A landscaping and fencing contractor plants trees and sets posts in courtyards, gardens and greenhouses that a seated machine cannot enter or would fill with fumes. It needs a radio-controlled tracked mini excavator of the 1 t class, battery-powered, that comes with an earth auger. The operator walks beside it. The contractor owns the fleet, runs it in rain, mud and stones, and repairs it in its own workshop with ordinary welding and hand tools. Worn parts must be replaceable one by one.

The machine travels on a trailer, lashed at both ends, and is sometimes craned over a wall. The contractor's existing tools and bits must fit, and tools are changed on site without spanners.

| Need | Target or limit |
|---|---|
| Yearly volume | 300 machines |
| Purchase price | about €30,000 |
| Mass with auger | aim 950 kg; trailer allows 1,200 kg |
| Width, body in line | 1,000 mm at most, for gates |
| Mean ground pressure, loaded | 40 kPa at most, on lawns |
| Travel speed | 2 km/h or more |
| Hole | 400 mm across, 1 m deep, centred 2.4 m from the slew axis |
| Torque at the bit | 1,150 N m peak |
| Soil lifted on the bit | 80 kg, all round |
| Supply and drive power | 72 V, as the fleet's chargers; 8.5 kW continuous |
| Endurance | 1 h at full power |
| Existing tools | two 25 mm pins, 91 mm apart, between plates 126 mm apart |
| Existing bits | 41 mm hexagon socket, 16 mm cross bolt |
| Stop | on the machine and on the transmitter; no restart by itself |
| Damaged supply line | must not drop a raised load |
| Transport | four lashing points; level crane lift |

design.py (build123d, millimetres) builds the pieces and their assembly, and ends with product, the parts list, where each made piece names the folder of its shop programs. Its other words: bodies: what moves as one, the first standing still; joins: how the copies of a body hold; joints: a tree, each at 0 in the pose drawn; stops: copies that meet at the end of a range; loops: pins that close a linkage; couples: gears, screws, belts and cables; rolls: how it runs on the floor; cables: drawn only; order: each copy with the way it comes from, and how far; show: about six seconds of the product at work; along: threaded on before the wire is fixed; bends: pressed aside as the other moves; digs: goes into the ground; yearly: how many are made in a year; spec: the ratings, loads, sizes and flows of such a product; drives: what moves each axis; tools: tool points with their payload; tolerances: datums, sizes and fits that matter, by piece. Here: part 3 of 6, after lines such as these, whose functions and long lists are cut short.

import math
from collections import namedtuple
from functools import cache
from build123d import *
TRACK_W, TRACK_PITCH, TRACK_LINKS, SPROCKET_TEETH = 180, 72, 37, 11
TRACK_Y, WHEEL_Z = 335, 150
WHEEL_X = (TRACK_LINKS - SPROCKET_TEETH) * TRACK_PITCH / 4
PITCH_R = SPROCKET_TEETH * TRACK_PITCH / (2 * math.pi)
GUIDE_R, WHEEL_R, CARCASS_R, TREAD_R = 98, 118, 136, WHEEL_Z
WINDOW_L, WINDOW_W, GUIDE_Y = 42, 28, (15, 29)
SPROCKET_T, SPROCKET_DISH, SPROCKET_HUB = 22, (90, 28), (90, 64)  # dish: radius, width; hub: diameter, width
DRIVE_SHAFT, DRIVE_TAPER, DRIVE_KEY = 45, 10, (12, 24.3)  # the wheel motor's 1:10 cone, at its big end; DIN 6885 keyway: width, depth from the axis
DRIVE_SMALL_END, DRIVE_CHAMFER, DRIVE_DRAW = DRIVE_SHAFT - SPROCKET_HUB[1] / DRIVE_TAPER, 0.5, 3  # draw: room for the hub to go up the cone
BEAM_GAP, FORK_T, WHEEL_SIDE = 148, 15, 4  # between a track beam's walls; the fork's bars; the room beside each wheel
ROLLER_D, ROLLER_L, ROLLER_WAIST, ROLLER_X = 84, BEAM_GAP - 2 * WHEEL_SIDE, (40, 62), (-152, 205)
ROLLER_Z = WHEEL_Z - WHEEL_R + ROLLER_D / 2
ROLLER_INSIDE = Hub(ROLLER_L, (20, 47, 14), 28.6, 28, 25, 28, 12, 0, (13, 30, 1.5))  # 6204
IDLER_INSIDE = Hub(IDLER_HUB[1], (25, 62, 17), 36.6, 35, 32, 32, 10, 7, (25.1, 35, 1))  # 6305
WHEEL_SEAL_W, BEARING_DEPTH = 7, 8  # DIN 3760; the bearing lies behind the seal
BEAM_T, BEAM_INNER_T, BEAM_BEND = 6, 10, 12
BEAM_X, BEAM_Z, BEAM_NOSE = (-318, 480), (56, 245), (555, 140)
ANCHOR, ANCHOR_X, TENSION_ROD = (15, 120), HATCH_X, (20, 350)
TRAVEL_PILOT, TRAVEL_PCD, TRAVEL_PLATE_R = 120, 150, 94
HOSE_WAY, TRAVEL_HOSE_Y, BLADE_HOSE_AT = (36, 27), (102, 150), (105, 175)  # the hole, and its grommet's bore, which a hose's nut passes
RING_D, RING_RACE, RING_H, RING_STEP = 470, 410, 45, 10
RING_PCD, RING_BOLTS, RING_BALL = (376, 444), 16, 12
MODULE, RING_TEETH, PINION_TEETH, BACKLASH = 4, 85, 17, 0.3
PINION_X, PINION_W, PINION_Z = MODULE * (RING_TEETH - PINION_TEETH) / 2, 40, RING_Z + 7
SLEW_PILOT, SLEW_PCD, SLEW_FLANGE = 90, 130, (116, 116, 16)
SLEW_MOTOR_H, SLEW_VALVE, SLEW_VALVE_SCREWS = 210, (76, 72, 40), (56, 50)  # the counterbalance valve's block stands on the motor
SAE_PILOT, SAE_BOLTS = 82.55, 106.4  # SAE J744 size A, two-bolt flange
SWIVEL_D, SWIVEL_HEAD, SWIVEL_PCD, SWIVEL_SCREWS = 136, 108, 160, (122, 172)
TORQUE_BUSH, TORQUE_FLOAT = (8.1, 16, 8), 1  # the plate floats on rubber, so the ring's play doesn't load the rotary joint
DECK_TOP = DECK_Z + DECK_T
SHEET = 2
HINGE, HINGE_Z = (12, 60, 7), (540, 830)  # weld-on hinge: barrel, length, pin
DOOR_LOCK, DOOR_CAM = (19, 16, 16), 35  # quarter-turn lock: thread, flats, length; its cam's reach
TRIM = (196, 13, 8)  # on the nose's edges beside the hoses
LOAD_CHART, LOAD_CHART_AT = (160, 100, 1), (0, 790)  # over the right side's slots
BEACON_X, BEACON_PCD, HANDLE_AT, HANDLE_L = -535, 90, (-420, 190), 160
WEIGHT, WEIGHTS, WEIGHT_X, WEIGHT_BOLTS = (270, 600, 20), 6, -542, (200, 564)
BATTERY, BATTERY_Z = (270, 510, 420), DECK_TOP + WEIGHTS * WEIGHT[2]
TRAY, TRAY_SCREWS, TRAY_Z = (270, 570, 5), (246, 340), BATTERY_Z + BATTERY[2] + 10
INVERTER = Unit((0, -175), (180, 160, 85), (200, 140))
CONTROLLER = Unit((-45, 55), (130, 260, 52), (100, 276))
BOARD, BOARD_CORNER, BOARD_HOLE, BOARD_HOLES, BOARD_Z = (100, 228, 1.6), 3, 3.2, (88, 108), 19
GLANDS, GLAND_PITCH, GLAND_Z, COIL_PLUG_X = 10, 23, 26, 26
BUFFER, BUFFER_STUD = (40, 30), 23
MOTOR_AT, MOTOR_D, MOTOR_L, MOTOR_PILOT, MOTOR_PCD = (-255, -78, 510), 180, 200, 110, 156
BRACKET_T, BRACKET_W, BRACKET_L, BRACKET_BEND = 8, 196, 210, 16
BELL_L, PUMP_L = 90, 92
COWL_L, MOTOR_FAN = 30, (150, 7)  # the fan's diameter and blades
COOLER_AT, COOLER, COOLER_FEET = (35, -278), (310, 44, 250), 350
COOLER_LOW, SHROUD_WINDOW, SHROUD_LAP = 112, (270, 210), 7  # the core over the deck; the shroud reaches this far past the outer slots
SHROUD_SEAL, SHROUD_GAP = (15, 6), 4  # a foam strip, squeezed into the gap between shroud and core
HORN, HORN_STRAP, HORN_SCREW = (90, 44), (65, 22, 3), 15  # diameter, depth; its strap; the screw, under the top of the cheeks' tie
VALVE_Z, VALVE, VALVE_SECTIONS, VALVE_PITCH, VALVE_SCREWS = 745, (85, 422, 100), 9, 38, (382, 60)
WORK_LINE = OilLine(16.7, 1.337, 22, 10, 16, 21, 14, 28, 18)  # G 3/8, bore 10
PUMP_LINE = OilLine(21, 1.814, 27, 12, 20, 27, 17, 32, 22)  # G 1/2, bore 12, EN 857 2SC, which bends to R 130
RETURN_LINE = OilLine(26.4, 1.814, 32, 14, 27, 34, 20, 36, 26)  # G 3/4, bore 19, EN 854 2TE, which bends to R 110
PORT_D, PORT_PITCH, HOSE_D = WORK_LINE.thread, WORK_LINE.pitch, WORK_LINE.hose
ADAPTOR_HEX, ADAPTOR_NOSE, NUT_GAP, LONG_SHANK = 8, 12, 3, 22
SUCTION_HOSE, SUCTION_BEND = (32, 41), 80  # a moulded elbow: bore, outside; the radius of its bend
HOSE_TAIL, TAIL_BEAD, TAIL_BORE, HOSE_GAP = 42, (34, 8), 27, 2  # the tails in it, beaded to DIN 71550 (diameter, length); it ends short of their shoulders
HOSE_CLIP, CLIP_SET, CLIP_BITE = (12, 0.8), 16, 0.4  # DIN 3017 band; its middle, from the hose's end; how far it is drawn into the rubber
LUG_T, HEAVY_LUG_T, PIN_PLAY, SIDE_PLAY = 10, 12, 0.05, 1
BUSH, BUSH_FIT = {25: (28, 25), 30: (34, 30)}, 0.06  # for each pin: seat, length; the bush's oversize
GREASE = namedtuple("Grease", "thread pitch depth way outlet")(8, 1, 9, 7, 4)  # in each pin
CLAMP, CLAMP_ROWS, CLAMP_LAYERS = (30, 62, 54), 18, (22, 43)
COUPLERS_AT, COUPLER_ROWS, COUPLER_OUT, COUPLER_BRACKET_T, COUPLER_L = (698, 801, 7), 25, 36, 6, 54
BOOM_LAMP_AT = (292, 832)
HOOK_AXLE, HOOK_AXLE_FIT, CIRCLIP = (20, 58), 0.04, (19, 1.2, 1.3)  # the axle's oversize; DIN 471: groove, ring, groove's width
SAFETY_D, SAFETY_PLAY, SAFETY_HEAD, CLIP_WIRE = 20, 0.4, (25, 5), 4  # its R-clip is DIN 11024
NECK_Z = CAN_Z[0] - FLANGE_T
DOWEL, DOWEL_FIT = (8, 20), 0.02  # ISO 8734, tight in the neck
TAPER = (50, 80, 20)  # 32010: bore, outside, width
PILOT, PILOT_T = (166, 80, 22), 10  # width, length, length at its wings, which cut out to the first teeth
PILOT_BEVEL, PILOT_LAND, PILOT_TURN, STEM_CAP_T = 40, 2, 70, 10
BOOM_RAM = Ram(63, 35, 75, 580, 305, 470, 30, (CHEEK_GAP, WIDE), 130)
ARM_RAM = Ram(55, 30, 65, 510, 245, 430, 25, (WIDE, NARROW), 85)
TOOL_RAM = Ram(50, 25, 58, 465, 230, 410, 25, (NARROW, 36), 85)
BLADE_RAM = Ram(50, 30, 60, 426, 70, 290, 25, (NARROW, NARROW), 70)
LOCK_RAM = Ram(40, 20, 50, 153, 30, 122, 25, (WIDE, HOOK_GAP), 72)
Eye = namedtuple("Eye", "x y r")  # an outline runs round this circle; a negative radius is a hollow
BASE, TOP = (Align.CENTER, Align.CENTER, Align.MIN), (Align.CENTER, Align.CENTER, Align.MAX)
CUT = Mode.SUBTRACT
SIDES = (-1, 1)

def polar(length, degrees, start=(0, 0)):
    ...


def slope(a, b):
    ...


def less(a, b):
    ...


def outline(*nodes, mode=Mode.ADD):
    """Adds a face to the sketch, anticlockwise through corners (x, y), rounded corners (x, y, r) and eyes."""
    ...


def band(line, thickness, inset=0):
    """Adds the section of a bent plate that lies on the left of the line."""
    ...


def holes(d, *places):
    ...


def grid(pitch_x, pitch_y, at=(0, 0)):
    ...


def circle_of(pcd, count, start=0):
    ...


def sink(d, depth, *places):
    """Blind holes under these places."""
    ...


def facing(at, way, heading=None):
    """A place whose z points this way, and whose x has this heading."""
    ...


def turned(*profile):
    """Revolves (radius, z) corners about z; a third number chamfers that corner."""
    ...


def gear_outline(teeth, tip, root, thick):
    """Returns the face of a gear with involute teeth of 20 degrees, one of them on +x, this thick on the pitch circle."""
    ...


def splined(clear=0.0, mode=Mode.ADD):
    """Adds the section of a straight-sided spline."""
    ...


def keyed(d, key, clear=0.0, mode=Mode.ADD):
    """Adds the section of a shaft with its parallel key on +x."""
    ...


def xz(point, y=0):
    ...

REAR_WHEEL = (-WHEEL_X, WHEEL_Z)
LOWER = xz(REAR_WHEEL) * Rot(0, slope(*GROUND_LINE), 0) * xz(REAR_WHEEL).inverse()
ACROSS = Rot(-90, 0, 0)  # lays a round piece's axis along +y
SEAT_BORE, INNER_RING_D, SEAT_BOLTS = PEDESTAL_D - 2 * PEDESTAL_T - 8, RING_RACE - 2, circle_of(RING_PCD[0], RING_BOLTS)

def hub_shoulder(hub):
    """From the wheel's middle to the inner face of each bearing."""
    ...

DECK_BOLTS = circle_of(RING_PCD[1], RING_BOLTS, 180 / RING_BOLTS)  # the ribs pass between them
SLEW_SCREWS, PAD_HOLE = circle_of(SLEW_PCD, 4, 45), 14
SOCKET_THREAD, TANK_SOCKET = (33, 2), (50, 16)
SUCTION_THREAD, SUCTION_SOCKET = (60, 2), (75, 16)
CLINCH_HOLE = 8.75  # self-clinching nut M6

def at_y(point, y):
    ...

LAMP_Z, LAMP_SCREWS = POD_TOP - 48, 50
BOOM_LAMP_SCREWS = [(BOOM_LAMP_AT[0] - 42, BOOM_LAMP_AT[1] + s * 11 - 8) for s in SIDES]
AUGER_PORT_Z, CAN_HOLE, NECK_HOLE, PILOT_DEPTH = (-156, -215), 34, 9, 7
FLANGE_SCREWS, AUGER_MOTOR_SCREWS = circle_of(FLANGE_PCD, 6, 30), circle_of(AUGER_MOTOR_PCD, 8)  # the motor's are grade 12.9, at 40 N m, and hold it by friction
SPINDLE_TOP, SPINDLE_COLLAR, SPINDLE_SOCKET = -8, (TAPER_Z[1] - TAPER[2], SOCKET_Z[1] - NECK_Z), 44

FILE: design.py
PILOT_EDGES = [((0, -PILOT[1]), (s * PILOT[0] / 2, -PILOT[2])) for s in SIDES]


def pilot_blank():
    half = PILOT[0] / 2
    with BuildPart() as blank:
        with BuildSketch():
            outline((-half, 0), PILOT_EDGES[0][1], *PILOT_EDGES[1], (half, 0))
        extrude(amount=PILOT_T / 2, both=True)
    return blank.part


def make_pilot():
    """A spade with its root on y = 0 and its point toward -y. Each edge is bevelled away behind its leading face."""
    with BuildPart() as pilot:
        add(pilot_blank())
        for s, (point, wing) in zip(SIDES, PILOT_EDGES):
            up, inward = polar(1, PILOT_BEVEL)
            split(bisect_by=Plane((*point, s * (PILOT_T / 2 - PILOT_LAND)), z_dir=(*polar(inward, slope(point, wing) + s * 90), s * up)), keep=Keep.TOP)
    return pilot.part


def make_controller_board():
    with BuildPart() as board:
        with BuildSketch():
            RectangleRounded(*BOARD[:2], BOARD_CORNER)
            with GridLocations(*BOARD_HOLES, 2, 3):
                Circle(BOARD_HOLE / 2, mode=CUT)
        extrude(amount=BOARD[2])
    return board.part


# ---------------------------------------------------------------- bought: fasteners, bearings, seals
HEXAGON = {5: (8, 3.5), 6: (10, 4), 8: (13, 5.3), 10: (16, 6.4), 12: (18, 7.5), 16: (24, 10), 20: (30, 12.5), 24: (36, 15)}  # across flats, head
CAP = {4: (7, 3), 5: (8.5, 4), 8: (13, 6), 10: (16, 8), 12: (18, 10)}  # head, key
NUT_H, NUT_COLLAR = {8: 6.8, 16: 14.8, 20: 18, 24: 21.5}, {8: 2.4, 16: 4.8, 20: 6, 24: 7.2}  # the collar holds a lock nut's nylon ring


def hexagon(flats, height, z=0, mode=Mode.ADD):
    with BuildSketch(Plane.XY.offset(z)) as sketch:
        RegularPolygon(flats / 2, 6, major_radius=False)
    extrude(sketch.sketch, amount=height, mode=mode)


def rod(d, z0, z1, *places, mode=Mode.ADD):
    with Locations(*places or [Pos()]), Locations((0, 0, z0)):
        Cylinder(d / 2, z1 - z0, align=BASE, mode=mode)


def block(size, at=(0, 0, 0), radius=0, mode=Mode.ADD):
    with BuildSketch(Plane.XY.offset(at[2])) as sketch:
        with Locations(at[:2]):
            RectangleRounded(*size[:2], radius) if radius else Rectangle(*size[:2])
    extrude(sketch.sketch, amount=size[2], mode=mode)


@cache
def make_bolt(d, length):
    with BuildPart() as bolt:
        hexagon(*HEXAGON[d])
        rod(d, -length, 0)
    return bolt.part


@cache
def make_cap_screw(d, length):
    with BuildPart() as screw:
        rod(CAP[d][0], 0, d)
        rod(d, -length, 0)
        hexagon(CAP[d][1], d / 2, d / 2, CUT)
    return screw.part


def make_countersunk_screw():
    with BuildPart() as screw:
        add(turned((0, -25), (5, -25), (5, -6.2), (11.2, 0), (0, 0)))
        hexagon(6, -4.4, 0, CUT)
    return screw.part


def make_board_screw():
    with BuildPart() as screw:
        add(turned((0, -8), (1.5, -8), (1.5, 0), (2.8, 0), (2.8, 2.4, 1.2), (0, 2.4)))
    return screw.part


@cache
def make_nut(d, flats=None, height=None, locking=False):
    with BuildPart() as nut:
        hexagon(flats or HEXAGON[d][0], height or NUT_H[d])
        if locking:
            rod(0.92 * HEXAGON[d][0], 0, NUT_H[d] + NUT_COLLAR[d])
        rod(d, 0, 30, mode=CUT)
    return nut.part


@cache
def make_ring(bore, outside, height):
    """Washers, and the rings of ball bearings."""
    with BuildPart() as ring:
        rod(outside, 0, height)
        rod(bore, 0, height, mode=CUT)
    return ring.part


def make_bush(pin):
    seat, length = BUSH[pin]
    with BuildPart() as bush:
        add(turned((pin / 2, 0), ((seat + BUSH_FIT) / 2, 0, 0.6), ((seat + BUSH_FIT) / 2, length, 0.6), (pin / 2, length)))
    return bush.part


def make_clinch_nut():
    with BuildPart() as nut:
        add(turned((3, -0.9), (CLINCH_HOLE / 2, -0.9), (CLINCH_HOLE / 2, 0), (5.5, 0), (5.5, 4), (3, 4)))
    return nut.part


def make_torque_bush():
    bore, outside, length = TORQUE_BUSH
    return make_ring(bore, outside + BUSH_FIT, length)


def make_circlip():
    inner, t = CIRCLIP[0] / 2, CIRCLIP[1]
    with BuildPart() as ring:
        with BuildSketch():
            with Locations((0, 0.5)):
                Circle(inner + 2.1)
            with Locations((0, -inner)):
                Rectangle(11.6, 8)
            Circle(inner + 4, mode=Mode.INTERSECT)
            Circle(inner, mode=CUT)
            Rectangle(3.6, 2 * inner, align=(Align.CENTER, Align.MAX), mode=CUT)
            holes(2, *[(s * 3.8, -10.9) for s in SIDES])
        extrude(amount=t)
    return ring.part


def make_dowel():
    r, length = DOWEL[0] / 2, DOWEL[1]
    with BuildPart() as pin:
        add(turned((0, 0), (r, 0, 0.5), (r, length, 0.5), (0, length)))
    return pin.part


def make_safety_clip():
    """Its straight leg lies along x, in the cross hole of a pin on z."""
    grip, loop, bend, y = (SAFETY_D + CLIP_WIRE) / 2 + 0.05, 2.4 * CLIP_WIRE, 2 * CLIP_WIRE, 3.2 * CLIP_WIRE
    x = math.sqrt((grip + bend) ** 2 - y ** 2)
    back = -x - math.sqrt((bend + loop) ** 2 - (y - loop) ** 2)
    tip = back + 66
    with BuildPart() as clip:
        with BuildLine():
            leg = Line((tip, 0), (back, 0))
            for end in (polar(loop, slope((back, loop), (-x, y)), (back, loop)), *[polar(grip, slope((0, 0), (s * x, y))) for s in SIDES], polar(bend, -40, (x, y))):
                leg = TangentArc(leg @ 1, end, tangent=leg % 1)
        with BuildSketch(Plane.YZ.offset(tip)):
            Circle(CLIP_WIRE / 2)
        sweep()
    return clip.part


def make_tension_rod():
    with BuildPart() as stud:
        rod(TENSION_ROD[0], -TENSION_ROD[1], 0)
    return stud.part


def make_grease_nipple():
    with BuildPart() as nipple:
        hexagon(9, 3)
        add(turned((0, -5.5), (4, -5.5), (4, 3), (2.4, 5), (2.4, 7), (3.25, 8.5), (2, 10.5), (0, 10.5)))
    return nipple.part


def make_taper_cup():
    with BuildPart() as cup:
        add(turned((33.5, 0), (TAPER[1] / 2, 0, 1), (TAPER[1] / 2, 15.5), (37.9, 15.5)))
    return cup.part


def make_taper_cone():
    with BuildPart() as cone:
        add(turned((TAPER[0] / 2, 0), (29, 0), (29, 1.5), (33.85, 1.5), (38.25, 17), (32, 18), (32, TAPER[2]), (TAPER[0] / 2, TAPER[2], 1)))
    return cone.part


def make_shaft_seal(inside, outside, w):
    shaft, bore = inside / 2, outside / 2
    with BuildPart() as seal:
        add(turned((shaft, 0), (bore, 0), (bore, w), (bore - 2, w), (bore - 2, 2), (shaft + 3, 2), (shaft + 3, w - 1), (shaft, w - 2)))
    return seal.part


def make_wheel_seal(hub):
    return make_shaft_seal(hub.spacer, hub.bearing[1], WHEEL_SEAL_W)


def make_bearing_inner(hub):
    return make_ring(hub.bearing[0], hub.rim, hub.bearing[2])


def make_bearing_outer(hub):
    return make_ring(hub.rim + 0.2, *hub.bearing[1:])


def make_lock_nut():
    with BuildPart() as nut:
        add(turned((TAPER[0] / 2, 0), (31, 0), (35, 3), (35, 11), (TAPER[0] / 2, 11)))
        with PolarLocations(35, 4):
            Box(5, 6, 22, mode=CUT)
    return nut.part


def make_buffer():
    with BuildPart() as buffer:
        rod(BUFFER[0], 0, BUFFER[1])
        rod(8, -BUFFER_STUD, BUFFER[1] + BUFFER_STUD)
    return buffer.part


# ---------------------------------------------------------------- bought: running gear and slew
def track_place(run):
    """On the pitch line, this far forward from the top of the sprocket; y points out of the loop."""
    straight, arc = 2 * WHEEL_X, math.pi * PITCH_R
    half, run = divmod(run, straight + arc)
    return Rot(0, 0, 180 * half) * Pos(min(run, straight) - WHEEL_X, 0) * Rot(0, 0, -math.degrees(max(run - straight, 0) / PITCH_R)) * Pos(0, PITCH_R)


def make_track():
    """Staggered treads outside, a window for a sprocket tooth between each two steel cores, and guide lugs on the cores."""
    links = [track_place(k * TRACK_PITCH) for k in range(TRACK_LINKS)]
    cores = [track_place((k + 0.5) * TRACK_PITCH) for k in range(TRACK_LINKS)]
    layers = []
    for y0, y1, gaps in ((-TRACK_W / 2, -WINDOW_W / 2, links), (WINDOW_W / 2, TRACK_W / 2, cores), (-WINDOW_W / 2, WINDOW_W / 2, None)):
        with BuildSketch(Plane.XZ.offset(-y1)) as layer:
            SlotCenterToCenter(2 * WHEEL_X, 2 * (TREAD_R if gaps else CARCASS_R))
            SlotCenterToCenter(2 * WHEEL_X, 2 * WHEEL_R, mode=CUT)
            with Locations(gaps or links):
                if gaps:
                    rise = CARCASS_R - PITCH_R + 1
                    Polygon((-12, rise), (12, rise), (20, rise + 16), (-20, rise + 16), align=None, mode=CUT)
                else:
                    Rectangle(WINDOW_L, 50, mode=CUT)
        layers.append(extrude(layer.sketch, amount=y1 - y0))
    with BuildSketch(Plane.XZ) as guides:
        with Locations(cores):
            Polygon((-7, GUIDE_R - PITCH_R), (7, GUIDE_R - PITCH_R), (14, -4), (-14, -4), align=None)
    lugs = extrude(guides.sketch, amount=GUIDE_Y[1] - GUIDE_Y[0])
    with BuildPart() as track:
        add([*layers, Pos(0, -GUIDE_Y[0]) * lugs, Pos(0, GUIDE_Y[1]) * lugs])
    return track.part


def ports(*places, line=WORK_LINE):
    """Tapped ports, each in a boss."""
    rod(line.flats + 4, -line.stud - 4, 0, *places)
    sink(line.thread, line.stud + 2, *places)


def socket(*places, d=18):
    """A keyed plug in its socket; the lead leaves along z."""
    rod(d, -14, 0, *places)


TRAVEL_REACH, TRAVEL_FLANGE, TRAVEL_STUD = BEAM_GAP / 2, (136, 136, 18), 39  # reach: from the beam's wall to the sprocket's middle
TRAVEL_PORTS = [facing((58, 0, y - TRACK_Y + TRAVEL_REACH), (1, 0, 0)) for y in TRAVEL_HOSE_Y]
TRAVEL_SCREWS = [facing((*p, 0), (0, 0, -1)) for p in circle_of(TRAVEL_PCD, 4, 45)]


def make_travel_motor():
    """From the back of its flange; the shaft points along z. Its body, with the brake at the end, goes through the wall from outside."""
    with BuildPart() as motor:
        block(TRAVEL_FLANGE, radius=14)
        add(turned(
            (0, -235), (58, -235, 4), (58, -180), (52, -180), (52, -92), (56, -92), (56, -14), (TRAVEL_PILOT / 2, -14, 1),
            (TRAVEL_PILOT / 2, TRAVEL_FLANGE[2]), (50, TRAVEL_FLANGE[2]), (50, 38, 2), (0, 38)
        ))
        ports(*TRAVEL_PORTS)
        sink(50.1, 100, (0, 0, 38))
        sink(12, TRAVEL_FLANGE[2], *TRAVEL_SCREWS)
        sink(70, 30, (0, 0, -62))
    return motor.part


def splined_shaft(z0, z1):
    with BuildSketch(Plane.XY.offset(z0)) as section:
        splined(0.04)
    extrude(section.sketch, amount=z1 - z0)


def keyed_shaft(d, key, z0, z1):
    with BuildSketch(Plane.XY.offset(z0)) as section:
        keyed(d, key, 0.04)
    extrude(section.sketch, amount=z1 - z0)


def make_travel_shaft():
    """Its cone begins behind the sprocket's hub and ends inside it, so neither shoulder nor washer seats before the cone does."""
    back, end = TRAVEL_REACH - SPROCKET_HUB[1] / 2, TRAVEL_REACH + SPROCKET_HUB[1] / 2
    shoulder, tip = back - DRIVE_DRAW, end - DRIVE_DRAW
    with BuildPart() as shaft:
        rod(69.9, -91.9, -62.1)
        rod(50, -63, shoulder)
        add(turned((0, shoulder), *[((DRIVE_SHAFT - (z - back) / DRIVE_TAPER) / 2, z) for z in (shoulder, tip)], (0, tip)))
        keyed_shaft(DRIVE_SMALL_END, DRIVE_KEY, back, tip)
        rod(24, tip, end + TRAVEL_STUD)
    return shaft.part


def make_ring_inner():
    with BuildPart() as ring:
        add(turned((0, 0), (INNER_RING_D / 2, 0, 0.5), (INNER_RING_D / 2, RING_H), (0, RING_H)))
        with Locations((0, 0, (RING_H + RING_STEP) / 2)):
            Torus(RING_RACE / 2, RING_BALL / 2 - 0.1)
        with BuildSketch():
            add(gear_outline(RING_TEETH, MODULE * (RING_TEETH / 2 + 1.25), MODULE * (RING_TEETH / 2 - 0.85), MODULE * math.pi / 2 + BACKLASH))
        extrude(amount=RING_H, mode=CUT)
        places = [(*p, RING_H) for p in circle_of(RING_PCD[0], RING_BOLTS)]
        sink(13, RING_H, *places)
        sink(19, 8, *places)
    return ring.part


RACE_GREASE = [facing((*polar(RING_D / 2, a), (RING_H + RING_STEP) / 2), (*polar(1, a), 0)) for a in (-45, 45)]


def make_ring_outer():
    with BuildPart() as ring:
        add(turned((RING_RACE / 2 - 0.5, RING_STEP), (RING_D / 2, RING_STEP, 2), (RING_D / 2, RING_H + RING_STEP, 0.5), (RING_RACE / 2 - 0.5, RING_H + RING_STEP)))
        with Locations((0, 0, (RING_H + RING_STEP) / 2)):
            Torus(RING_RACE / 2, RING_BALL / 2, mode=CUT)
        sink(12, 26, *[(*p, RING_H + RING_STEP) for p in DECK_BOLTS])
        sink(GREASE.thread, GREASE.depth, *RACE_GREASE)
    return ring.part


def sae_flange(t, hole):
    """Two bolts on y, on z = 0."""
    with BuildSketch() as plate:
        outline(Eye(0, -SAE_BOLTS / 2, 13), Eye(0, 0, 47), Eye(0, SAE_BOLTS / 2, 13), Eye(0, 0, 47))
        holes(hole, *[(0, s * SAE_BOLTS / 2) for s in SIDES])
    extrude(plate.sketch, amount=t)


SLEW_WAYS, SLEW_WAY_D = [(0, s * 22) for s in SIDES], 8
SLEW_PORTS = [Pos(*p, SLEW_VALVE[2]) for p in SLEW_WAYS]
SLEW_VALVE_FEET = [(*p, SLEW_MOTOR_H) for p in grid(*SLEW_VALVE_SCREWS)]
SLEW_SHOULDER = PINION_Z + PINION_W - DECK_TOP


def make_slew_motor():
    """Stands on its flange, shaft down, brake on top; its nose brings the lower taper bearing through the deck, close to the pinion."""
    nose, flange = SLEW_SHOULDER + 3, SLEW_FLANGE[2]
    with BuildPart() as motor:
        block(SLEW_FLANGE, radius=12)
        add(turned((0, nose), (SLEW_PILOT / 2 - 0.02, nose, 1), (SLEW_PILOT / 2 - 0.02, flange), (48, flange), (48, 66), (54, 72), (54, SLEW_MOTOR_H, 1), (0, SLEW_MOTOR_H)))
        sink(SLEW_WAY_D, 30, *[(*p, SLEW_MOTOR_H) for p in SLEW_WAYS])
        sink(8, 18, *SLEW_VALVE_FEET)
        rod(13, 0, flange, *SLEW_SCREWS, mode=CUT)
        rod(45.1, nose, 80, mode=CUT)
        rod(70, 80, 110, mode=CUT)
    return motor.part


def make_slew_valve():
    """Lies on the motor's port face with two O-rings; a cartridge for each way of turning stands out at its front."""
    length, _, h = SLEW_VALVE
    with BuildPart() as valve:
        block(SLEW_VALVE, radius=6)
        with BuildSketch(Plane.YZ.offset(length / 2)) as heads:
            with Locations([(s * 14, h / 2) for s in SIDES]):
                RegularPolygon(11, 6, major_radius=False, rotation=30)
        extrude(heads.sketch, amount=16)
        rod(9, 0, h, *grid(*SLEW_VALVE_SCREWS), mode=CUT)
        rod(SLEW_WAY_D, 0, h, *SLEW_WAYS, mode=CUT)
        sink(PORT_D, WORK_LINE.stud + 2, *SLEW_PORTS)
    return valve.part


def make_slew_shaft():
    end = SLEW_SHOULDER - PINION_W + 1
    with BuildPart() as shaft:
        rod(69.9, 80.1, 109.9)
        rod(45, SLEW_SHOULDER, 81)
        splined_shaft(end, SLEW_SHOULDER)
        rod(8, end, end + 22, mode=CUT)
    return shaft.part


SWIVEL_H, SWIVEL_DROP, SWIVEL_PORT_R = DECK_TOP + TORQUE_FLOAT - BEAM_Z[1], 58, 41
SWIVEL_LOW = [facing((*polar(SWIVEL_HEAD / 2, a), 18 - SWIVEL_DROP), (*polar(1, a), 0)) for a in (-160, -65, -115, 115, 160, 65)]  # radial: the hoses stay high
SWIVEL_HIGH = [Pos(*polar(SWIVEL_PORT_R, a), SWIVEL_H + 30) for a in (-120, -60, 180, 0, 120, 60)]


def make_swivel_stem():
    """The rotary joint's fixed part, on the saddle; a groove for each of its six passages."""
    with BuildPart() as stem:
        add(turned((0, -SWIVEL_DROP), (SWIVEL_HEAD / 2, -SWIVEL_DROP, 1), (SWIVEL_HEAD / 2, 0), (92, 0), (92, 12), (36, 12), (36, SWIVEL_H - 10), (0, SWIVEL_H - 10)))
        for k in range(len(SWIVEL_LOW)):
            add(turned((32, 22 + 13 * k), (37, 22 + 13 * k), (37, 28 + 13 * k), (32, 28 + 13 * k)), mode=CUT)
        rod(84, SWIVEL_H - 14, SWIVEL_H - 8)
        sink(11, 12, *[(*p, 12) for p in circle_of(SWIVEL_PCD, 4, 45)])
        sink(PORT_D, 12, *SWIVEL_LOW)
    return stem.part

def make_swivel_body():
    with BuildPart() as body:
        add(turned(
            (36.05, 13), (SWIVEL_D / 2, 13, 2), (SWIVEL_D / 2, SWIVEL_H), (SWIVEL_HEAD / 2, SWIVEL_H), (SWIVEL_HEAD / 2, SWIVEL_H + 30, 2),
            (0, SWIVEL_H + 30), (0, SWIVEL_H - 7.9), (42.1, SWIVEL_H - 7.9), (42.1, SWIVEL_H - 14.1), (36.05, SWIVEL_H - 14.1)
        ))
        sink(6, 14, *[(*p, SWIVEL_H) for p in circle_of(SWIVEL_SCREWS[0], 2, 90)])
        sink(PORT_D, 12, *SWIVEL_HIGH)
    return body.part


# ---------------------------------------------------------------- bought: cylinders, fittings, auger motor
def ram_inside(ram):
    """Where the barrel and its chamber begin, and the piston's length."""
    return (22, 32, 16) if ram is LOCK_RAM else (30, 50, 35)


def ram_ports(ram, headings):
    """On the right and left of the barrel; each elbow has its heading in the side view."""
    out = max(ram.tube / 2 + 12, 44)
    return [facing((ram.port, s * out, 0), (0, s, 0), (polar(1, h)[0], 0, polar(1, h)[1])) for s, h in zip(SIDES, headings)]


def ram_eye(ram, width, way, r, pin):
    with Locations(ACROSS):
        Cylinder(r, width - SIDE_PLAY)
    with Locations((way * (r + 6) / 2, 0, 0)):
        Box(r + 8, min(width - SIDE_PLAY, ram.rod + 4), min(ram.rod + 4, 1.5 * r))
    with Locations(ACROSS):
        Cylinder(pin / 2 + 0.05, width, mode=CUT)


ALONG_X = Rot(0, 90, 0)


def make_barrel(ram, pipe=None, posts=()):
    """From its base pin, along x. A steel pipe at this angle round the barrel feeds the rod's side; tapped posts carry a guard."""
    start, chamber, piston = ram_inside(ram)
    r = ram.tube / 2
    with BuildPart() as barrel:
        add(ALONG_X * turned((0, start), (r, start, 3), (r, ram.front - 22), (r + 1.5, ram.front - 22), (r + 1.5, ram.front, 2), (0, ram.front)))
        ram_eye(ram, ram.eyes[0], 1, 21 if ram is LOCK_RAM else ram.pin / 2 + 12, ram.pin)
        rod(26, -24, 0, *ram_ports(ram, (0, 0)))
        if pipe is not None:
            y, z = polar(r + 13, pipe)
            with Locations(Pos(0, y, z) * ALONG_X):
                rod(12, ram.port + 30, ram.front - 45)
            rod(18, r - 3, r + 22, *[facing((x, 0, 0), (0, y, z)) for x in (ram.port + 30, ram.front - 45)])
        if posts:
            rod(16, -10, 0, *posts)
            sink(6, 9, *posts)
        sink(PORT_D, WORK_LINE.stud + 2, *ram_ports(ram, (0, 0)))
        rod(ram.bore, chamber, chamber + piston + ram.stroke, ALONG_X, mode=CUT)
        rod(ram.rod + 0.1, chamber, ram.front, ALONG_X, mode=CUT)
    return barrel.part


def make_rod(ram):
    """From its pin; the piston lies toward -x."""
    _, chamber, piston = ram_inside(ram)
    pin, eye = (HOOK_AXLE[0], 18) if ram is LOCK_RAM else (ram.pin, ram.pin / 2 + 10)
    with BuildPart() as piece:
        rod(ram.bore - 0.1, chamber - ram.shut, chamber - ram.shut + piston, ALONG_X)
        rod(ram.rod, chamber - ram.shut, -eye - 2, ALONG_X)
        ram_eye(ram, ram.eyes[1], -1, eye, pin)
    return piece.part


RAM_PORTS = {
    "Blade": ram_ports(BLADE_RAM, (220, 220)),  # their mouths lie near the base pin, and so move little
    "Boom": ram_ports(BOOM_RAM, (150, 150)),
    "Arm": ram_ports(ARM_RAM, (205, 205)),
    "Tool": ram_ports(TOOL_RAM, (180, 180)),
    "Lock": ram_ports(LOCK_RAM, (115, 150)),
}


def cone_seat(line, z):
    """The corners of a male thread's end at this height, from outside in to the bore."""
    r = line.thread / 2
    return (r, z, 0.5), (r - 1.5, z), (r - 3.5, z - 2 * math.sqrt(3))


def make_adaptor(line, shank=0):
    """Stands on the port's face. A shank brings the hexagon out through a plate."""
    r, top = line.thread / 2, shank + ADAPTOR_HEX + ADAPTOR_NOSE
    with BuildPart() as adaptor:
        hexagon(line.flats, ADAPTOR_HEX, shank)
        if shank:
            rod(line.flats - 1, 0, shank)
        add(turned((r - 3.5, -line.stud), (r, -line.stud), *cone_seat(line, top)))
        rod(line.thread - 7, 0, top, mode=CUT)
    return adaptor.part


def swivel_nut(line):
    """Stands on z = 0, and draws the hose end's cone into the adaptor."""
    r, seat = line.thread / 2, ADAPTOR_NOSE - NUT_GAP
    hexagon(line.flats, line.nut)
    rod(line.thread, 0, seat + 2, mode=CUT)
    _, wide, narrow = cone_seat(line, seat)
    add(turned((0, narrow[1]), narrow, wide, (r - 1.5, line.nut + 1), (0, line.nut + 1)))


def hose_mouth(line, elbow):
    """Where the hose leaves its ferrule."""
    return facing((line.bend + 6 + line.grip, 0, line.nut + 2 + line.bend), (1, 0, 0)) if elbow else Pos(0, 0, line.nut + 3 + line.grip)


def make_hose_end(line, elbow):
    mouth = hose_mouth(line, elbow)
    with BuildPart() as fitting:
        if elbow:
            with BuildLine(Plane.XZ):
                FilletPolyline((0, line.nut), (0, mouth.position.Z), (line.bend + 8, mouth.position.Z), radius=line.bend)
            with BuildSketch(Plane.XY.offset(line.nut)):
                Circle(line.thread / 2 - 2)
            sweep()
        else:
            rod(line.thread - 4, line.nut, line.nut + 4)
        swivel_nut(line)
        rod(line.ferrule, -line.grip, 0, mouth)
    return fitting.part


COUPLER_TAIL = COUPLER_BRACKET_T + ADAPTOR_HEX + ADAPTOR_NOSE


def make_coupler_socket():
    """Stands on the bracket's face, with its tail through it."""
    with BuildPart() as coupler:
        hexagon(27, ADAPTOR_HEX)
        add(turned((0, 0), (12, 0), (12, 24), (14, 24), (14, COUPLER_L - 4, 1), (10, COUPLER_L - 4), (10, 32), (0, 32)))
        add(Rot(180, 0, 0) * turned((PORT_D / 2 - 3.5, 0), (PORT_D / 2, 0), *cone_seat(WORK_LINE, COUPLER_TAIL)))
    return coupler.part


def make_coupler_plug():
    with BuildPart() as plug:
        rod(20, 32, COUPLER_L)
        hexagon(24, ADAPTOR_HEX, COUPLER_L)
        add(turned((PORT_D / 2 - 3.5, COUPLER_L), (PORT_D / 2, COUPLER_L), *cone_seat(WORK_LINE, COUPLER_L + ADAPTOR_HEX + ADAPTOR_NOSE)))
    return plug.part


def make_hose_clamp():
    length, width, height = CLAMP
    with BuildPart() as clamp:
        block(CLAMP, radius=4)
        rod(HOSE_D + 1, -length, length, *[Pos(0, s * CLAMP_ROWS, z) * ALONG_X for s in SIDES for z in CLAMP_LAYERS], mode=CUT)
        rod(6.6, 0, height, mode=CUT)
    return clamp.part


AUGER_PORTS = [facing((-54, 0, AUGER_PORT_Z[0] - NECK_Z), (-1, 0, 0)), facing((-54, 0, AUGER_PORT_Z[1] - NECK_Z), (-1, 0, 0), (0, -3, -2))]


def make_auger_motor():
    """Stands on its flange, shaft down."""
    with BuildPart() as motor:
        add(turned((0, -6), (SAE_PILOT / 2 - 0.02, -6, 1), (SAE_PILOT / 2 - 0.02, 0), (60.5, 0), (60.5, 16), (48, 20), (48, 125), (54, 128), (54, 192, 4), (0, 192)))
        ports(*AUGER_PORTS)
        rod(40.1, -6, 130, mode=CUT)
        rod(70, 130, 175, mode=CUT)
        rod(8, 0, 16, *AUGER_MOTOR_SCREWS, mode=CUT)
    return motor.part


def make_auger_shaft():
    with BuildPart() as shaft:
        rod(69.9, 130.1, 174.9)
        rod(40, SPINDLE_TOP, 131)
        splined_shaft(SPINDLE_TOP - SPINDLE_SOCKET + 2, SPINDLE_TOP)
    return shaft.part


# ---------------------------------------------------------------- bought: power unit and oil circuit
MOTOR_SCREWS, MOTOR_SHAFT, PUMP_SHAFT = circle_of(MOTOR_PCD, 4, 45), (28, (8, 17)), (19, (5, 11.7))
MOTOR_PLUGS = [facing((10, -MOTOR_D / 2 - 54, -MOTOR_L + 45), (0, -1, 0)), facing((59, -MOTOR_D / 2 - 20, -MOTOR_L + 60), (1, 0, 0))]
COUPLING_Z = (BRACKET_T + 12, BRACKET_T + BELL_L - 14)


def make_motor_stator():
    """From its flange; the shaft points along z, and -y is up. The fan under the cowl at its back blows along the ribs."""
    r = MOTOR_D / 2
    with BuildPart() as motor:
        add(turned((0, -MOTOR_L), (r, -MOTOR_L, 8), (r, 0), (MOTOR_PILOT / 2, 0), (MOTOR_PILOT / 2, BRACKET_T + 4, 1), (0, BRACKET_T + 4)))
        with Locations((0, 0, -MOTOR_L)), PolarLocations(r, 18, 10):
            Box(24, 14, MOTOR_L - 25, align=BASE, mode=CUT)
        back, rim = -MOTOR_L - COWL_L, 15 - MOTOR_L
        add(turned((0, back), (r + 1, back, 8), (r + 1, rim), (r - 0.5, rim), (r - 0.5, back + 1.5, 7), (0, back + 1.5)))
        with Locations((0, 0, back)), PolarLocations(52, 18):
            Box(48, 7, 4, mode=CUT)
        block((90, 56, 80), (0, -r - 12, -MOTOR_L + 20), 6)
        socket(MOTOR_PLUGS[0], d=32)
        socket(MOTOR_PLUGS[1])
        rod(101, -MOTOR_L + 40, -40, mode=CUT)
        rod(30.1, -MOTOR_L, BRACKET_T + 4, mode=CUT)
        sink(10, 20, *MOTOR_SCREWS)
    return motor.part


def make_motor_rotor():
    with BuildPart() as rotor:
        rod(100, -MOTOR_L + 40.1, -40.1)
        rod(30, 6 - MOTOR_L - COWL_L, COUPLING_Z[0])
        rod(MOTOR_FAN[0], -MOTOR_L - 5, -MOTOR_L - 3)
        with Locations((0, 0, -MOTOR_L - 4)), PolarLocations(MOTOR_FAN[0] / 4 + 4, MOTOR_FAN[1]):
            Box(MOTOR_FAN[0] / 2 - 12, 2, COWL_L - 11, align=TOP)
        keyed_shaft(*MOTOR_SHAFT, COUPLING_Z[0], COUPLING_Z[0] + 26)
    return rotor.part


def make_coupling():
    z0, z1 = COUPLING_Z
    with BuildPart() as coupling:
        add(turned((0, z0), (28, z0, 1), (28, z0 + 26), (26, z0 + 26), (26, z1 - 26), (28, z1 - 26), (28, z1, 1), (0, z1)))
        for (d, key), z, depth in ((MOTOR_SHAFT, z0, 28), (PUMP_SHAFT, z1, -28)):
            with BuildSketch(Plane.XY.offset(z)):
                keyed(d, key, 0.04)
            extrude(amount=depth, mode=CUT)
    return coupling.part


PUMP_SCREWS = [(s * SAE_BOLTS / 2, 0) for s in SIDES]


def make_bell_housing():
    with BuildPart() as bell:
        add(turned(
            (MOTOR_PILOT / 2 + 0.02, 0), (MOTOR_D / 2, 0), (MOTOR_D / 2, 12), (65, 12), (65, BELL_L), (SAE_PILOT / 2, BELL_L),
            (SAE_PILOT / 2, BELL_L - 20), (MOTOR_PILOT / 2 + 0.02, BELL_L - 24)
        ))
        rod(11, 0, 12, *MOTOR_SCREWS, mode=CUT)
        sink(10, 18, *[(*p, BELL_L) for p in PUMP_SCREWS])
    return bell.part


PUMP_PORT, PUMP_INLET = facing((-44, 0, 45), (-1, 0, 0), (0, 0, 1)), Pos(0, 0, PUMP_L)


def hose_tail(place, depth):
    """Stands on this place, and is bored to this depth under it. The hose is stretched over the bead."""
    r, (bead, length) = SUCTION_HOSE[0] / 2, TAIL_BEAD
    add(place * turned((0, 0), (r, 0), (r, HOSE_TAIL - length), (bead / 2, HOSE_TAIL - length + 1), (r - 1, HOSE_TAIL), (0, HOSE_TAIL)))
    rod(TAIL_BORE, -depth, HOSE_TAIL, place, mode=CUT)


def make_pump_body():
    with BuildPart() as pump:
        with Locations(Rot(0, 0, 90)):
            add(pump_flange())
        rod(SAE_PILOT - 0.04, -6, 0)
        block((84, 100, PUMP_L), radius=16)
        hose_tail(PUMP_INLET, 18)
        ports(PUMP_PORT, line=PUMP_LINE)
        rod(20.1, -6, 70, mode=CUT)
        rod(40, 30, 52, mode=CUT)
    return pump.part


def pump_flange():
    with BuildPart() as flange:
        sae_flange(14, 11)
    return flange.part


def make_pump_shaft():
    with BuildPart() as shaft:
        rod(39.9, 30.1, 51.9)
        rod(20, -14, 69)
        keyed_shaft(*PUMP_SHAFT, -40, -14)
    return shaft.part


SECTION = dict(zip(
    ("arm", "lock", "boom", "right track", "blade", "left track", "slew", "tool", "auger"),
    ((k - (VALVE_SECTIONS - 1) / 2) * VALVE_PITCH for k in range(VALVE_SECTIONS))
))
WORK_PORT = {(name, row): facing((VALVE[0], y, -row * 22), (1, 0, 0)) for name, y in SECTION.items() for row in SIDES}
VALVE_INLET = facing((30, VALVE[1] / 2, 0), (0, 1, 0), (-1, 0, -8))
VALVE_OUTLET = facing((36, -VALVE[1] / 2, -15), (0, -1, 0), (0, 0, 1))
VALVE_PLUG, SENSOR_PLUG = Pos(45, 0, VALVE[2] / 2 + 96), Pos(45, VALVE_SCREWS[0] / 2, VALVE[2] / 2 + 55)
VALVE_FEET = [facing((0, *p), (-1, 0, 0)) for p in grid(*VALVE_SCREWS)]


def make_valve_bank():
    """Nine sections with a coil above and below, between an inlet plate (relief, unloader, pressure sensor) and an outlet plate."""
    with BuildPart() as bank:
        block((VALVE[0], VALVE[1], VALVE[2]), (VALVE[0] / 2, 0, -VALVE[2] / 2))
        with Locations([(VALVE[0], (k - VALVE_SECTIONS / 2) * VALVE_PITCH, 0) for k in range(VALVE_SECTIONS + 1)]):
            Box(4, 2, VALVE[2], mode=CUT)
        rod(34, -VALVE[2] / 2 - 60, VALVE[2] / 2 + 60, *[(45, y) for y in SECTION.values()])
        block((30, VALVE_SECTIONS * VALVE_PITCH, 22), (45, 0, VALVE[2] / 2 + 60), 4)  # plug rail of the coils
        socket(VALVE_PLUG, d=26)
        rod(22, -56, 0, SENSOR_PLUG)
        rod(28, -VALVE[2] / 2 - 55, 0, (40, VALVE_SCREWS[0] / 2))
        for line, places in ((WORK_LINE, WORK_PORT.values()), (PUMP_LINE, [VALVE_INLET]), (RETURN_LINE, [VALVE_OUTLET])):
            sink(line.thread, line.stud + 2, *places)
        sink(8, 16, *VALVE_FEET)
    return bank.part


COOLER_PORTS = [Pos(x, 0, COOLER_LOW + COOLER[2] + 4) * Rot(0, 0, 100) for x in (-120, 130)]
FAN_PLUG = facing((-119, 46, COOLER_LOW + COOLER[2] - 40), (-1, 0, 0))


def make_oil_cooler():
    """Core, fan cowl and legs; it stands on the deck behind the right vents."""
    w, t, h = COOLER
    with BuildPart() as cooler:
        block(COOLER, (0, 0, COOLER_LOW), 4)
        with Locations((0, -t / 2, COOLER_LOW + h / 2)), GridLocations(20, 0, 13, 1):
            Box(12, 16, h - 50, mode=CUT)
        block((210, 46, 210), (0, t / 2 + 23, COOLER_LOW + 20), 8)
        sink(190, 10, facing((0, t / 2 + 46, COOLER_LOW + h / 2), (0, 1, 0)))
        rod(70, -10, 0, facing((0, t / 2 + 46, COOLER_LOW + h / 2), (0, 1, 0)))
        for s in SIDES:
            block((5, t - 10, COOLER_LOW), (s * (w / 2 - 6), 0, 0))
            block((42, t - 10, 5), (s * (w / 2 + 12.5), 0, 0))
        rod(9, 0, 5, *[(s * COOLER_FEET / 2, 0) for s in SIDES], mode=CUT)
        ports(*COOLER_PORTS, line=RETURN_LINE)
        socket(FAN_PLUG)
    return cooler.part


def make_shroud_seal():
    """Stuck on round the shroud's window; its sloping flanks ride up onto the core as the hood is lowered."""
    width, height = SHROUD_SEAL
    with BuildPart() as seal:
        with BuildSketch():
            Rectangle(SHROUD_WINDOW[0] + 2 * width, SHROUD_WINDOW[1] + 2 * width)
            Rectangle(*SHROUD_WINDOW, mode=CUT)
        extrude(amount=height)
        chamfer(seal.edges().group_by(Axis.Z)[-1], height - 2)
    return seal.part


FILTER_PORT = facing((0, -46, 34), (0, -1, 0))


def make_return_filter():
    with BuildPart() as housing:
        with BuildSketch():
            outline(Eye(-46, 0, 11), Eye(0, 0, 38), Eye(46, 0, 11), Eye(0, 0, 38))
            holes(9, (-46, 0), (46, 0))
        extrude(amount=10)
        add(turned((0, -250), (14, -250), (14, -95), (32, -95, 8), (32, 10), (35, 10), (35, 58, 5), (0, 58)))
        hexagon(24, 10, 58)
        ports(FILTER_PORT, line=RETURN_LINE)
    return housing.part


def make_breather():
    with BuildPart() as cap:
        add(turned((0, -12), (12, -12), (12, 0), (17, 0), (17, 20), (30, 20), (30, 50, 6), (0, 50)))
    return cap.part


STRAINER_HEAD = (65, 8)
STRAINER_TAIL = Pos(0, 0, STRAINER_HEAD[1])


def make_suction_strainer():
    r, thread = SUCTION_THREAD[0] / 2, SUCTION_SOCKET[1]
    with BuildPart() as strainer:
        hexagon(*STRAINER_HEAD)
        add(turned((0, -160), (r - 2, -160), (r - 2, -thread), (r, -thread), (r, 0), (0, 0)))
        hose_tail(STRAINER_TAIL, 160)
    return strainer.part


def make_suction_hose():
    """From its end on the pump, up z, and round to the strainer on +x."""
    end = (SUCTION_ENDS[0].inverse() * SUCTION_ENDS[1]).position
    with BuildPart() as elbow:
        with BuildLine(Plane.XZ):
            FilletPolyline((0, 0), (0, end.Z), (end.X, end.Z), radius=SUCTION_BEND)
        with BuildSketch():
            Circle(SUCTION_HOSE[1] / 2)
            Circle(SUCTION_HOSE[0] / 2, mode=CUT)
        sweep()
    return elbow.part


def make_hose_clip():
    """Drawn tight about z; the worm's housing lies on +y, with its hexagon toward +x."""
    (width, t), r = HOSE_CLIP, SUCTION_HOSE[1] / 2 - CLIP_BITE
    worm = Pos(0, r + 5, 0) * ALONG_X
    with BuildPart() as clip:
        rod(2 * (r + t), -width / 2, width / 2)
        rod(10, -10, 10, worm)
        with BuildSketch(Plane(worm).offset(10)) as head:
            RegularPolygon(3.5, 6, major_radius=False)
        extrude(head.sketch, amount=6)
        rod(2 * r, -width, width, mode=CUT)
    return clip.part


def make_drain_plug():
    with BuildPart() as plug:
        add(turned((0, -14), (SOCKET_THREAD[0] / 2, -14), (SOCKET_THREAD[0] / 2, 0), (20, 0), (20, 6, 1), (0, 6)))
        hexagon(17, 9, -3, CUT)
    return plug.part


def make_level_eye():
    with BuildPart() as eye:
        hexagon(41, 8)
        rod(SOCKET_THREAD[0], -14, 0)
        sink(26, 2, (0, 0, 8))
    return eye.part


# ---------------------------------------------------------------- bought: electrics
BATTERY_PLUGS = [facing((x, -BATTERY[1] / 2 - 14, BATTERY[2] - 45), (0, -1, 0)) for x in (-70, -30)]
BATTERY_SOCKETS = [facing((x, BATTERY[1] / 2 + 14, BATTERY[2] - z), (0, 1, 0)) for x, z in ((10, 45), (-62, 45), (105, 60), (50, 110))]  # charge, converter, contactor, key


def make_battery():
    with BuildPart() as pack:
        block(BATTERY, radius=10)
        block((*WEIGHT[:2], 6), radius=10)
        rod(13, 0, 6, *grid(*WEIGHT_BOLTS), mode=CUT)
        rod(20, BATTERY[2], TRAY_Z - BATTERY_Z, *grid(*TRAY_SCREWS))
        sink(8, 16, *[(*p, TRAY_Z - BATTERY_Z) for p in grid(*TRAY_SCREWS)])
        socket(*BATTERY_PLUGS, d=28)
        socket(*BATTERY_SOCKETS, d=22)
    return pack.part


def unit_case(unit):
    block(unit.size, radius=5)
    block((*(max(a, b + 12) for a, b in zip(unit.size, unit.screws)), 4), radius=5)
    rod(5.5, 0, 4, *grid(*unit.screws), mode=CUT)


INVERTER_PLUGS = [facing((x, -INVERTER.size[1] / 2 - 14, 50), (0, -1, 0)) for x in (-70, -30)]
PHASE_PLUG, *INVERTER_SOCKETS = [facing((INVERTER.size[0] / 2 + 14, y, 36), (1, 0, 0)) for y in (-45, 10, 45)]


def make_inverter():
    """Two fans at its back draw air from the tail's slots and blow it forward between the fins."""
    length, _, h = INVERTER.size
    fans = [facing((-length / 2 - 25, s * 31, h - 30), (-1, 0, 0)) for s in SIDES]
    with BuildPart() as inverter:
        unit_case(INVERTER)
        with Locations((0, 0, h)), GridLocations(0, 10, 1, 14):
            Box(length, 7, 60, mode=CUT)
        with Locations(fans):
            Box(60, 60, 25, align=TOP)
        sink(56, 6, *fans)
        rod(24, -6, 0, *fans)
        socket(*INVERTER_PLUGS, PHASE_PLUG, d=30)
        socket(*INVERTER_SOCKETS)
    return inverter.part


def top_sockets(unit):
    return [Pos(s * 17, 0, unit.size[2] + 14) for s in SIDES]


def make_small_unit(unit):
    with BuildPart() as case:
        unit_case(unit)
        socket(*top_sockets(unit))
    return case.part


GLAND_PLACES = [facing((CONTROLLER.size[0] / 2, (k - (GLANDS - 1) / 2) * GLAND_PITCH, GLAND_Z), (1, 0, 0), (0, 0, 1)) for k in range(GLANDS)]
BOX_SCREWS = grid(CONTROLLER.size[0] - 14, CONTROLLER.size[1] - 14)
BOARD_SCREWS = [(i * BOARD_HOLES[0] / 2, j * BOARD_HOLES[1]) for i in SIDES for j in (-1, 0, 1)]
BOARD_X = -8


def make_controller_box():
    w, length, h = CONTROLLER.size
    with BuildPart() as box:
        unit_case(CONTROLLER)
        block((w - 8, length - 8, h), (0, 0, 4), 2, CUT)
        rod(11, 4, h, *BOX_SCREWS)
        sink(4, 14, *[(*p, h) for p in BOX_SCREWS])
        rod(7, 4, BOARD_Z, *[(x + BOARD_X, y) for x, y in BOARD_SCREWS])
        sink(3, 8, *[(x + BOARD_X, y, BOARD_Z) for x, y in BOARD_SCREWS])
        sink(16, 4, *GLAND_PLACES)
    return box.part


def make_controller_lid():
    with BuildPart() as lid:
        block((*CONTROLLER.size[:2], 4), radius=5)
        rod(4.5, 0, 4, *BOX_SCREWS, mode=CUT)
    return lid.part


def make_gland():
    with BuildPart() as gland:
        hexagon(19, 3.5)
        add(turned((0, -8), (8, -8), (8, 0), (7.6, 0), (7.6, 5.5), (10.6, 5.5), (10.6, 25, 3), (0, 25)))
        rod(10.4, -8, 25, mode=CUT)
    return gland.part


def make_beacon_base():
    with BuildPart() as base:
        add(turned((0, 0), (66, 0), (66, 8), (53, 50), (0, 50)))
        rod(6, 0, 18, *circle_of(BEACON_PCD, 3), mode=CUT)
    return base.part


def make_beacon_dome():
    with BuildPart() as dome:
        with BuildSketch(Plane.XZ):
            outline((47, 50), (50, 50), (47, 166, 22), (0, 173), (0, 170), (44, 163, 19))
        revolve(axis=Axis.Z)
    return dome.part


def make_stop_body():
    with BuildPart() as body:
        add(turned((0, -47), (10.9, -47), (10.9, -13), (11, -13), (11, 0), (14.75, 0), (14.75, 11), (10, 11), (10, 24), (0, 24)))
    return body.part


def make_stop_head():
    with BuildPart() as head:
        with BuildSketch(Plane.XZ):
            outline((0, 24), (18, 24), (27, 36, 3), (25, 48, 8), (0, 51))
        revolve(axis=Axis.Z)
    return head.part


def make_key_switch():
    with BuildPart() as switch:
        add(turned((0, -40), (10.9, -40), (10.9, -13), (11, -13), (11, 0), (20, 0), (20, 16, 3), (0, 16)))
        block((48, 8, 26), (0, 0, 16), 3)
    return switch.part


def make_charge_inlet():
    with BuildPart() as inlet:
        add(turned((0, -22), (11, -22), (11, 0), (15, 0), (15, 22, 2), (0, 22)))
    return inlet.part


def make_aerial():
    with BuildPart() as aerial:
        add(turned((0, -14), (6, -14), (6, 0), (15, 0), (13, 16, 4), (0, 16)))
    return aerial.part


def make_grommet(hole, bore, t):
    """Snaps into a hole in a plate of this thickness under z = 0."""
    r, inner = hole / 2, bore / 2
    with BuildPart() as grommet:
        add(turned((inner, -t - 3), (r - 1, -t - 3), (r + 0.8, -t - 1), (r + 0.8, -t), (r, -t), (r, 0), (r + 3, 0), (r + 3, 2, 1), (inner, 2)))
    return grommet.part


def make_edge_trim():
    """Grips a sheet that lies toward +y from the x axis."""
    length, depth, width = TRIM
    with BuildPart() as trim:
        with BuildSketch(Plane.YZ):
            with Locations((depth / 2 - 3, 0)):
                RectangleRounded(depth, width, 2.5)
            Rectangle(depth, SHEET, align=(Align.MIN, Align.CENTER), mode=CUT)
        extrude(amount=length / 2, both=True)
    return trim.part


def make_load_chart():
    """Soil on the bit: 80 kg up to 2.7 m from the slew axis, 60 kg beyond."""
    with BuildPart() as chart:
        block(LOAD_CHART, radius=6)
    return chart.part


def make_hinge_pin():
    d, length, pin = HINGE
    with BuildPart() as half:
        add(turned((0, -length / 2), (d / 2, -length / 2, 3), (d / 2, 0), (pin / 2, 0), (pin / 2, 22, 1), (0, 22)))
    return half.part


def make_hinge_cap():
    d, length, pin = HINGE
    with BuildPart() as half:
        add(turned((pin / 2 + 0.1, 0), (d / 2, 0), (d / 2, length / 2, 3), (0, length / 2), (0, 23), (pin / 2 + 0.1, 23)))
    return half.part


def make_door_lock():
    """Its head lies on the door's face at z = 0."""
    d, flats, length = DOOR_LOCK
    with BuildPart() as barrel:
        rod(d, -length, 0)
        Box(d, flats, 2 * length, mode=Mode.INTERSECT)
        add(turned((0, 0), (11.5, 0), (11.5, 2.5, 1), (0, 2.5)))
        rod(13.1, -length, 2.5, mode=CUT)
    return barrel.part


CAM_ROOT, CAM_T, CAM_SQUARE = -DOOR_LOCK[2] - 0.1, 2, 8


def make_door_catch():
    """The lock's wing knob and spindle, which ends in a square."""
    with BuildPart() as catch:
        block((CAM_SQUARE, CAM_SQUARE, CAM_T), (0, 0, CAM_ROOT - CAM_T + 0.2))
        rod(13, CAM_ROOT, 2.6)
        rod(18, 2.6, 6)
        block((40, 6, 18), (0, 0, 6), 2)
        rod(6, CAM_ROOT - CAM_T, CAM_ROOT + 11, mode=CUT)
    return catch.part


def make_door_cam():
    """Cranked to lie behind the side panel."""
    with BuildPart() as cam:
        with BuildSketch(Plane.XZ):
            band([(DOOR_CAM, -2 * SHEET), (15, -2 * SHEET), (15, CAM_ROOT), (-8, CAM_ROOT)], CAM_T)
        extrude(amount=8, both=True)
        block((CAM_SQUARE + 0.1, CAM_SQUARE + 0.1, CAM_T), (0, 0, CAM_ROOT - CAM_T), mode=CUT)
    return cam.part


HOOD_PLUG_ENDS = (-16, 48)


def make_hood_plug():
    """A socket that screws into the bulkhead under z = 0, with its keyed plug."""
    back, front = HOOD_PLUG_ENDS
    with BuildPart() as plug:
        hexagon(24, 5)
        add(turned((0, back), (8.5, back), (8.5, -8), (10, -8), (10, 10), (12, 10), (12, 28), (9, 28), (8, front), (0, front)))
    return plug.part


HORN_PLUG = facing((HORN_STRAP[0] + 40, 0, 10), (1, 0, 0))


def make_horn():
    """From its screw. The strap lies under z = 0 and runs along x; the disc sounds along z, out through the nose's opening."""
    (d, depth), (reach, width, t) = HORN, HORN_STRAP
    with BuildPart() as horn:
        with BuildSketch():
            SlotCenterPoint((reach / 2, 0), (reach, 0), width)
            holes(9, (0, 0))
        extrude(amount=-t)
        with Locations((reach, 0, 0)):
            add(turned((0, 0), (27, 0, 4), (27, 24), (d / 2, 28), (d / 2, 36, 2), (32, 36), (32, depth, 2), (0, depth)))
        socket(HORN_PLUG)
    return horn.part


def make_handle():
    with BuildPart() as handle:
        with BuildLine(Plane.YZ):
            FilletPolyline((-HANDLE_L / 2, 0), (-HANDLE_L / 2, 24), (HANDLE_L / 2, 24), (HANDLE_L / 2, 0), radius=12)
        with BuildSketch():
            with Locations((0, -HANDLE_L / 2)):
                Circle(6)
        sweep()
        rod(6, 0, 11, *[(0, s * HANDLE_L / 2) for s in SIDES], mode=CUT)
    return handle.part


LAMP = (90, 88, 84)
LAMP_FEET = [facing((0, s * LAMP_SCREWS / 2, 0), (-1, 0, 0)) for s in SIDES]


def make_work_lamp():
    """From the middle of its back; it shines along x."""
    with BuildPart() as lamp:
        with BuildSketch(Plane.YZ):
            RectangleRounded(*LAMP[1:], 8)
        extrude(amount=LAMP[0])
        sink(6, 12, *LAMP_FEET)
    return lamp.part


def make_lamp_lens():
    with BuildPart() as lens:
        with BuildSketch(Plane.XZ):
            outline((0, 0), (31, 0), (27, 12, 14), (0, 15))
        revolve(axis=Axis.Z)
    return lens.part


BOOM_LAMP = (56, 70, 68)


def make_boom_lamp():
    """Stands on z = 0, with a foot behind it; it shines along x."""
    with BuildPart() as lamp:
        block(BOOM_LAMP, radius=6)
        block((30, 42, 4), (-36, -8, 0), 4)
        rod(6.6, 0, 4, *[less(p, BOOM_LAMP_AT) for p in BOOM_LAMP_SCREWS], mode=CUT)
    return lamp.part


# ---------------------------------------------------------------- places of the copies
def track_frame(side):
    return LOWER * Pos(0, side * TRACK_Y, 0)


def on_wall(side, point, out, heading=(1, 0, 0)):
    """On a track beam, this far out from the track's middle; z points away from the middle."""
    return track_frame(side) * facing(at_y(point, side * out), (0, side * math.copysign(1, out), 0), heading)


def both(frame, y, point=(0, 0)):
    return [frame * xz(point, s * y) for s in SIDES]


def spread(frame, points, z=0):
    return [frame * Pos(*p, z) for p in points]


def outward(frame, point, y, side):
    return frame * facing(at_y(point, side * y), (0, side, 0), (1, 0, 0))


FLIP = Rot(180, 0, 0)
IDLER_AT, BEAM_OUT, BEAM_IN = (WHEEL_X, WHEEL_Z), BEAM_GAP / 2 + BEAM_T, BEAM_GAP / 2 + BEAM_INNER_T
TRAVEL = [track_frame(s) * facing(at_y(REAR_WHEEL, -s * TRAVEL_REACH), (0, s, 0), (1, 0, 0)) for s in SIDES]
KEY_UP = [frame * Rot(0, 0, -90 * s) for frame, s in zip(TRAVEL, SIDES)]  # a tooth and the key stand at the top
ROLLERS = [track_frame(s) * xz((x, ROLLER_Z)) * ACROSS for s in SIDES for x in ROLLER_X]
IDLERS = [track_frame(s) * xz(IDLER_AT) * ACROSS for s in SIDES]
ROLLER_BEARINGS, IDLER_BEARINGS = (
    [wheel * end * Pos(0, 0, hub_shoulder(hub)) for wheel in wheels for end in (FLIP, Pos())] for wheels, hub in ((ROLLERS, ROLLER_INSIDE), (IDLERS, IDLER_INSIDE))
)
SEAL_PLACE = Pos(0, 0, (BEARING_DEPTH + WHEEL_SEAL_W) / 2) * FLIP  # from its bearing's outer face
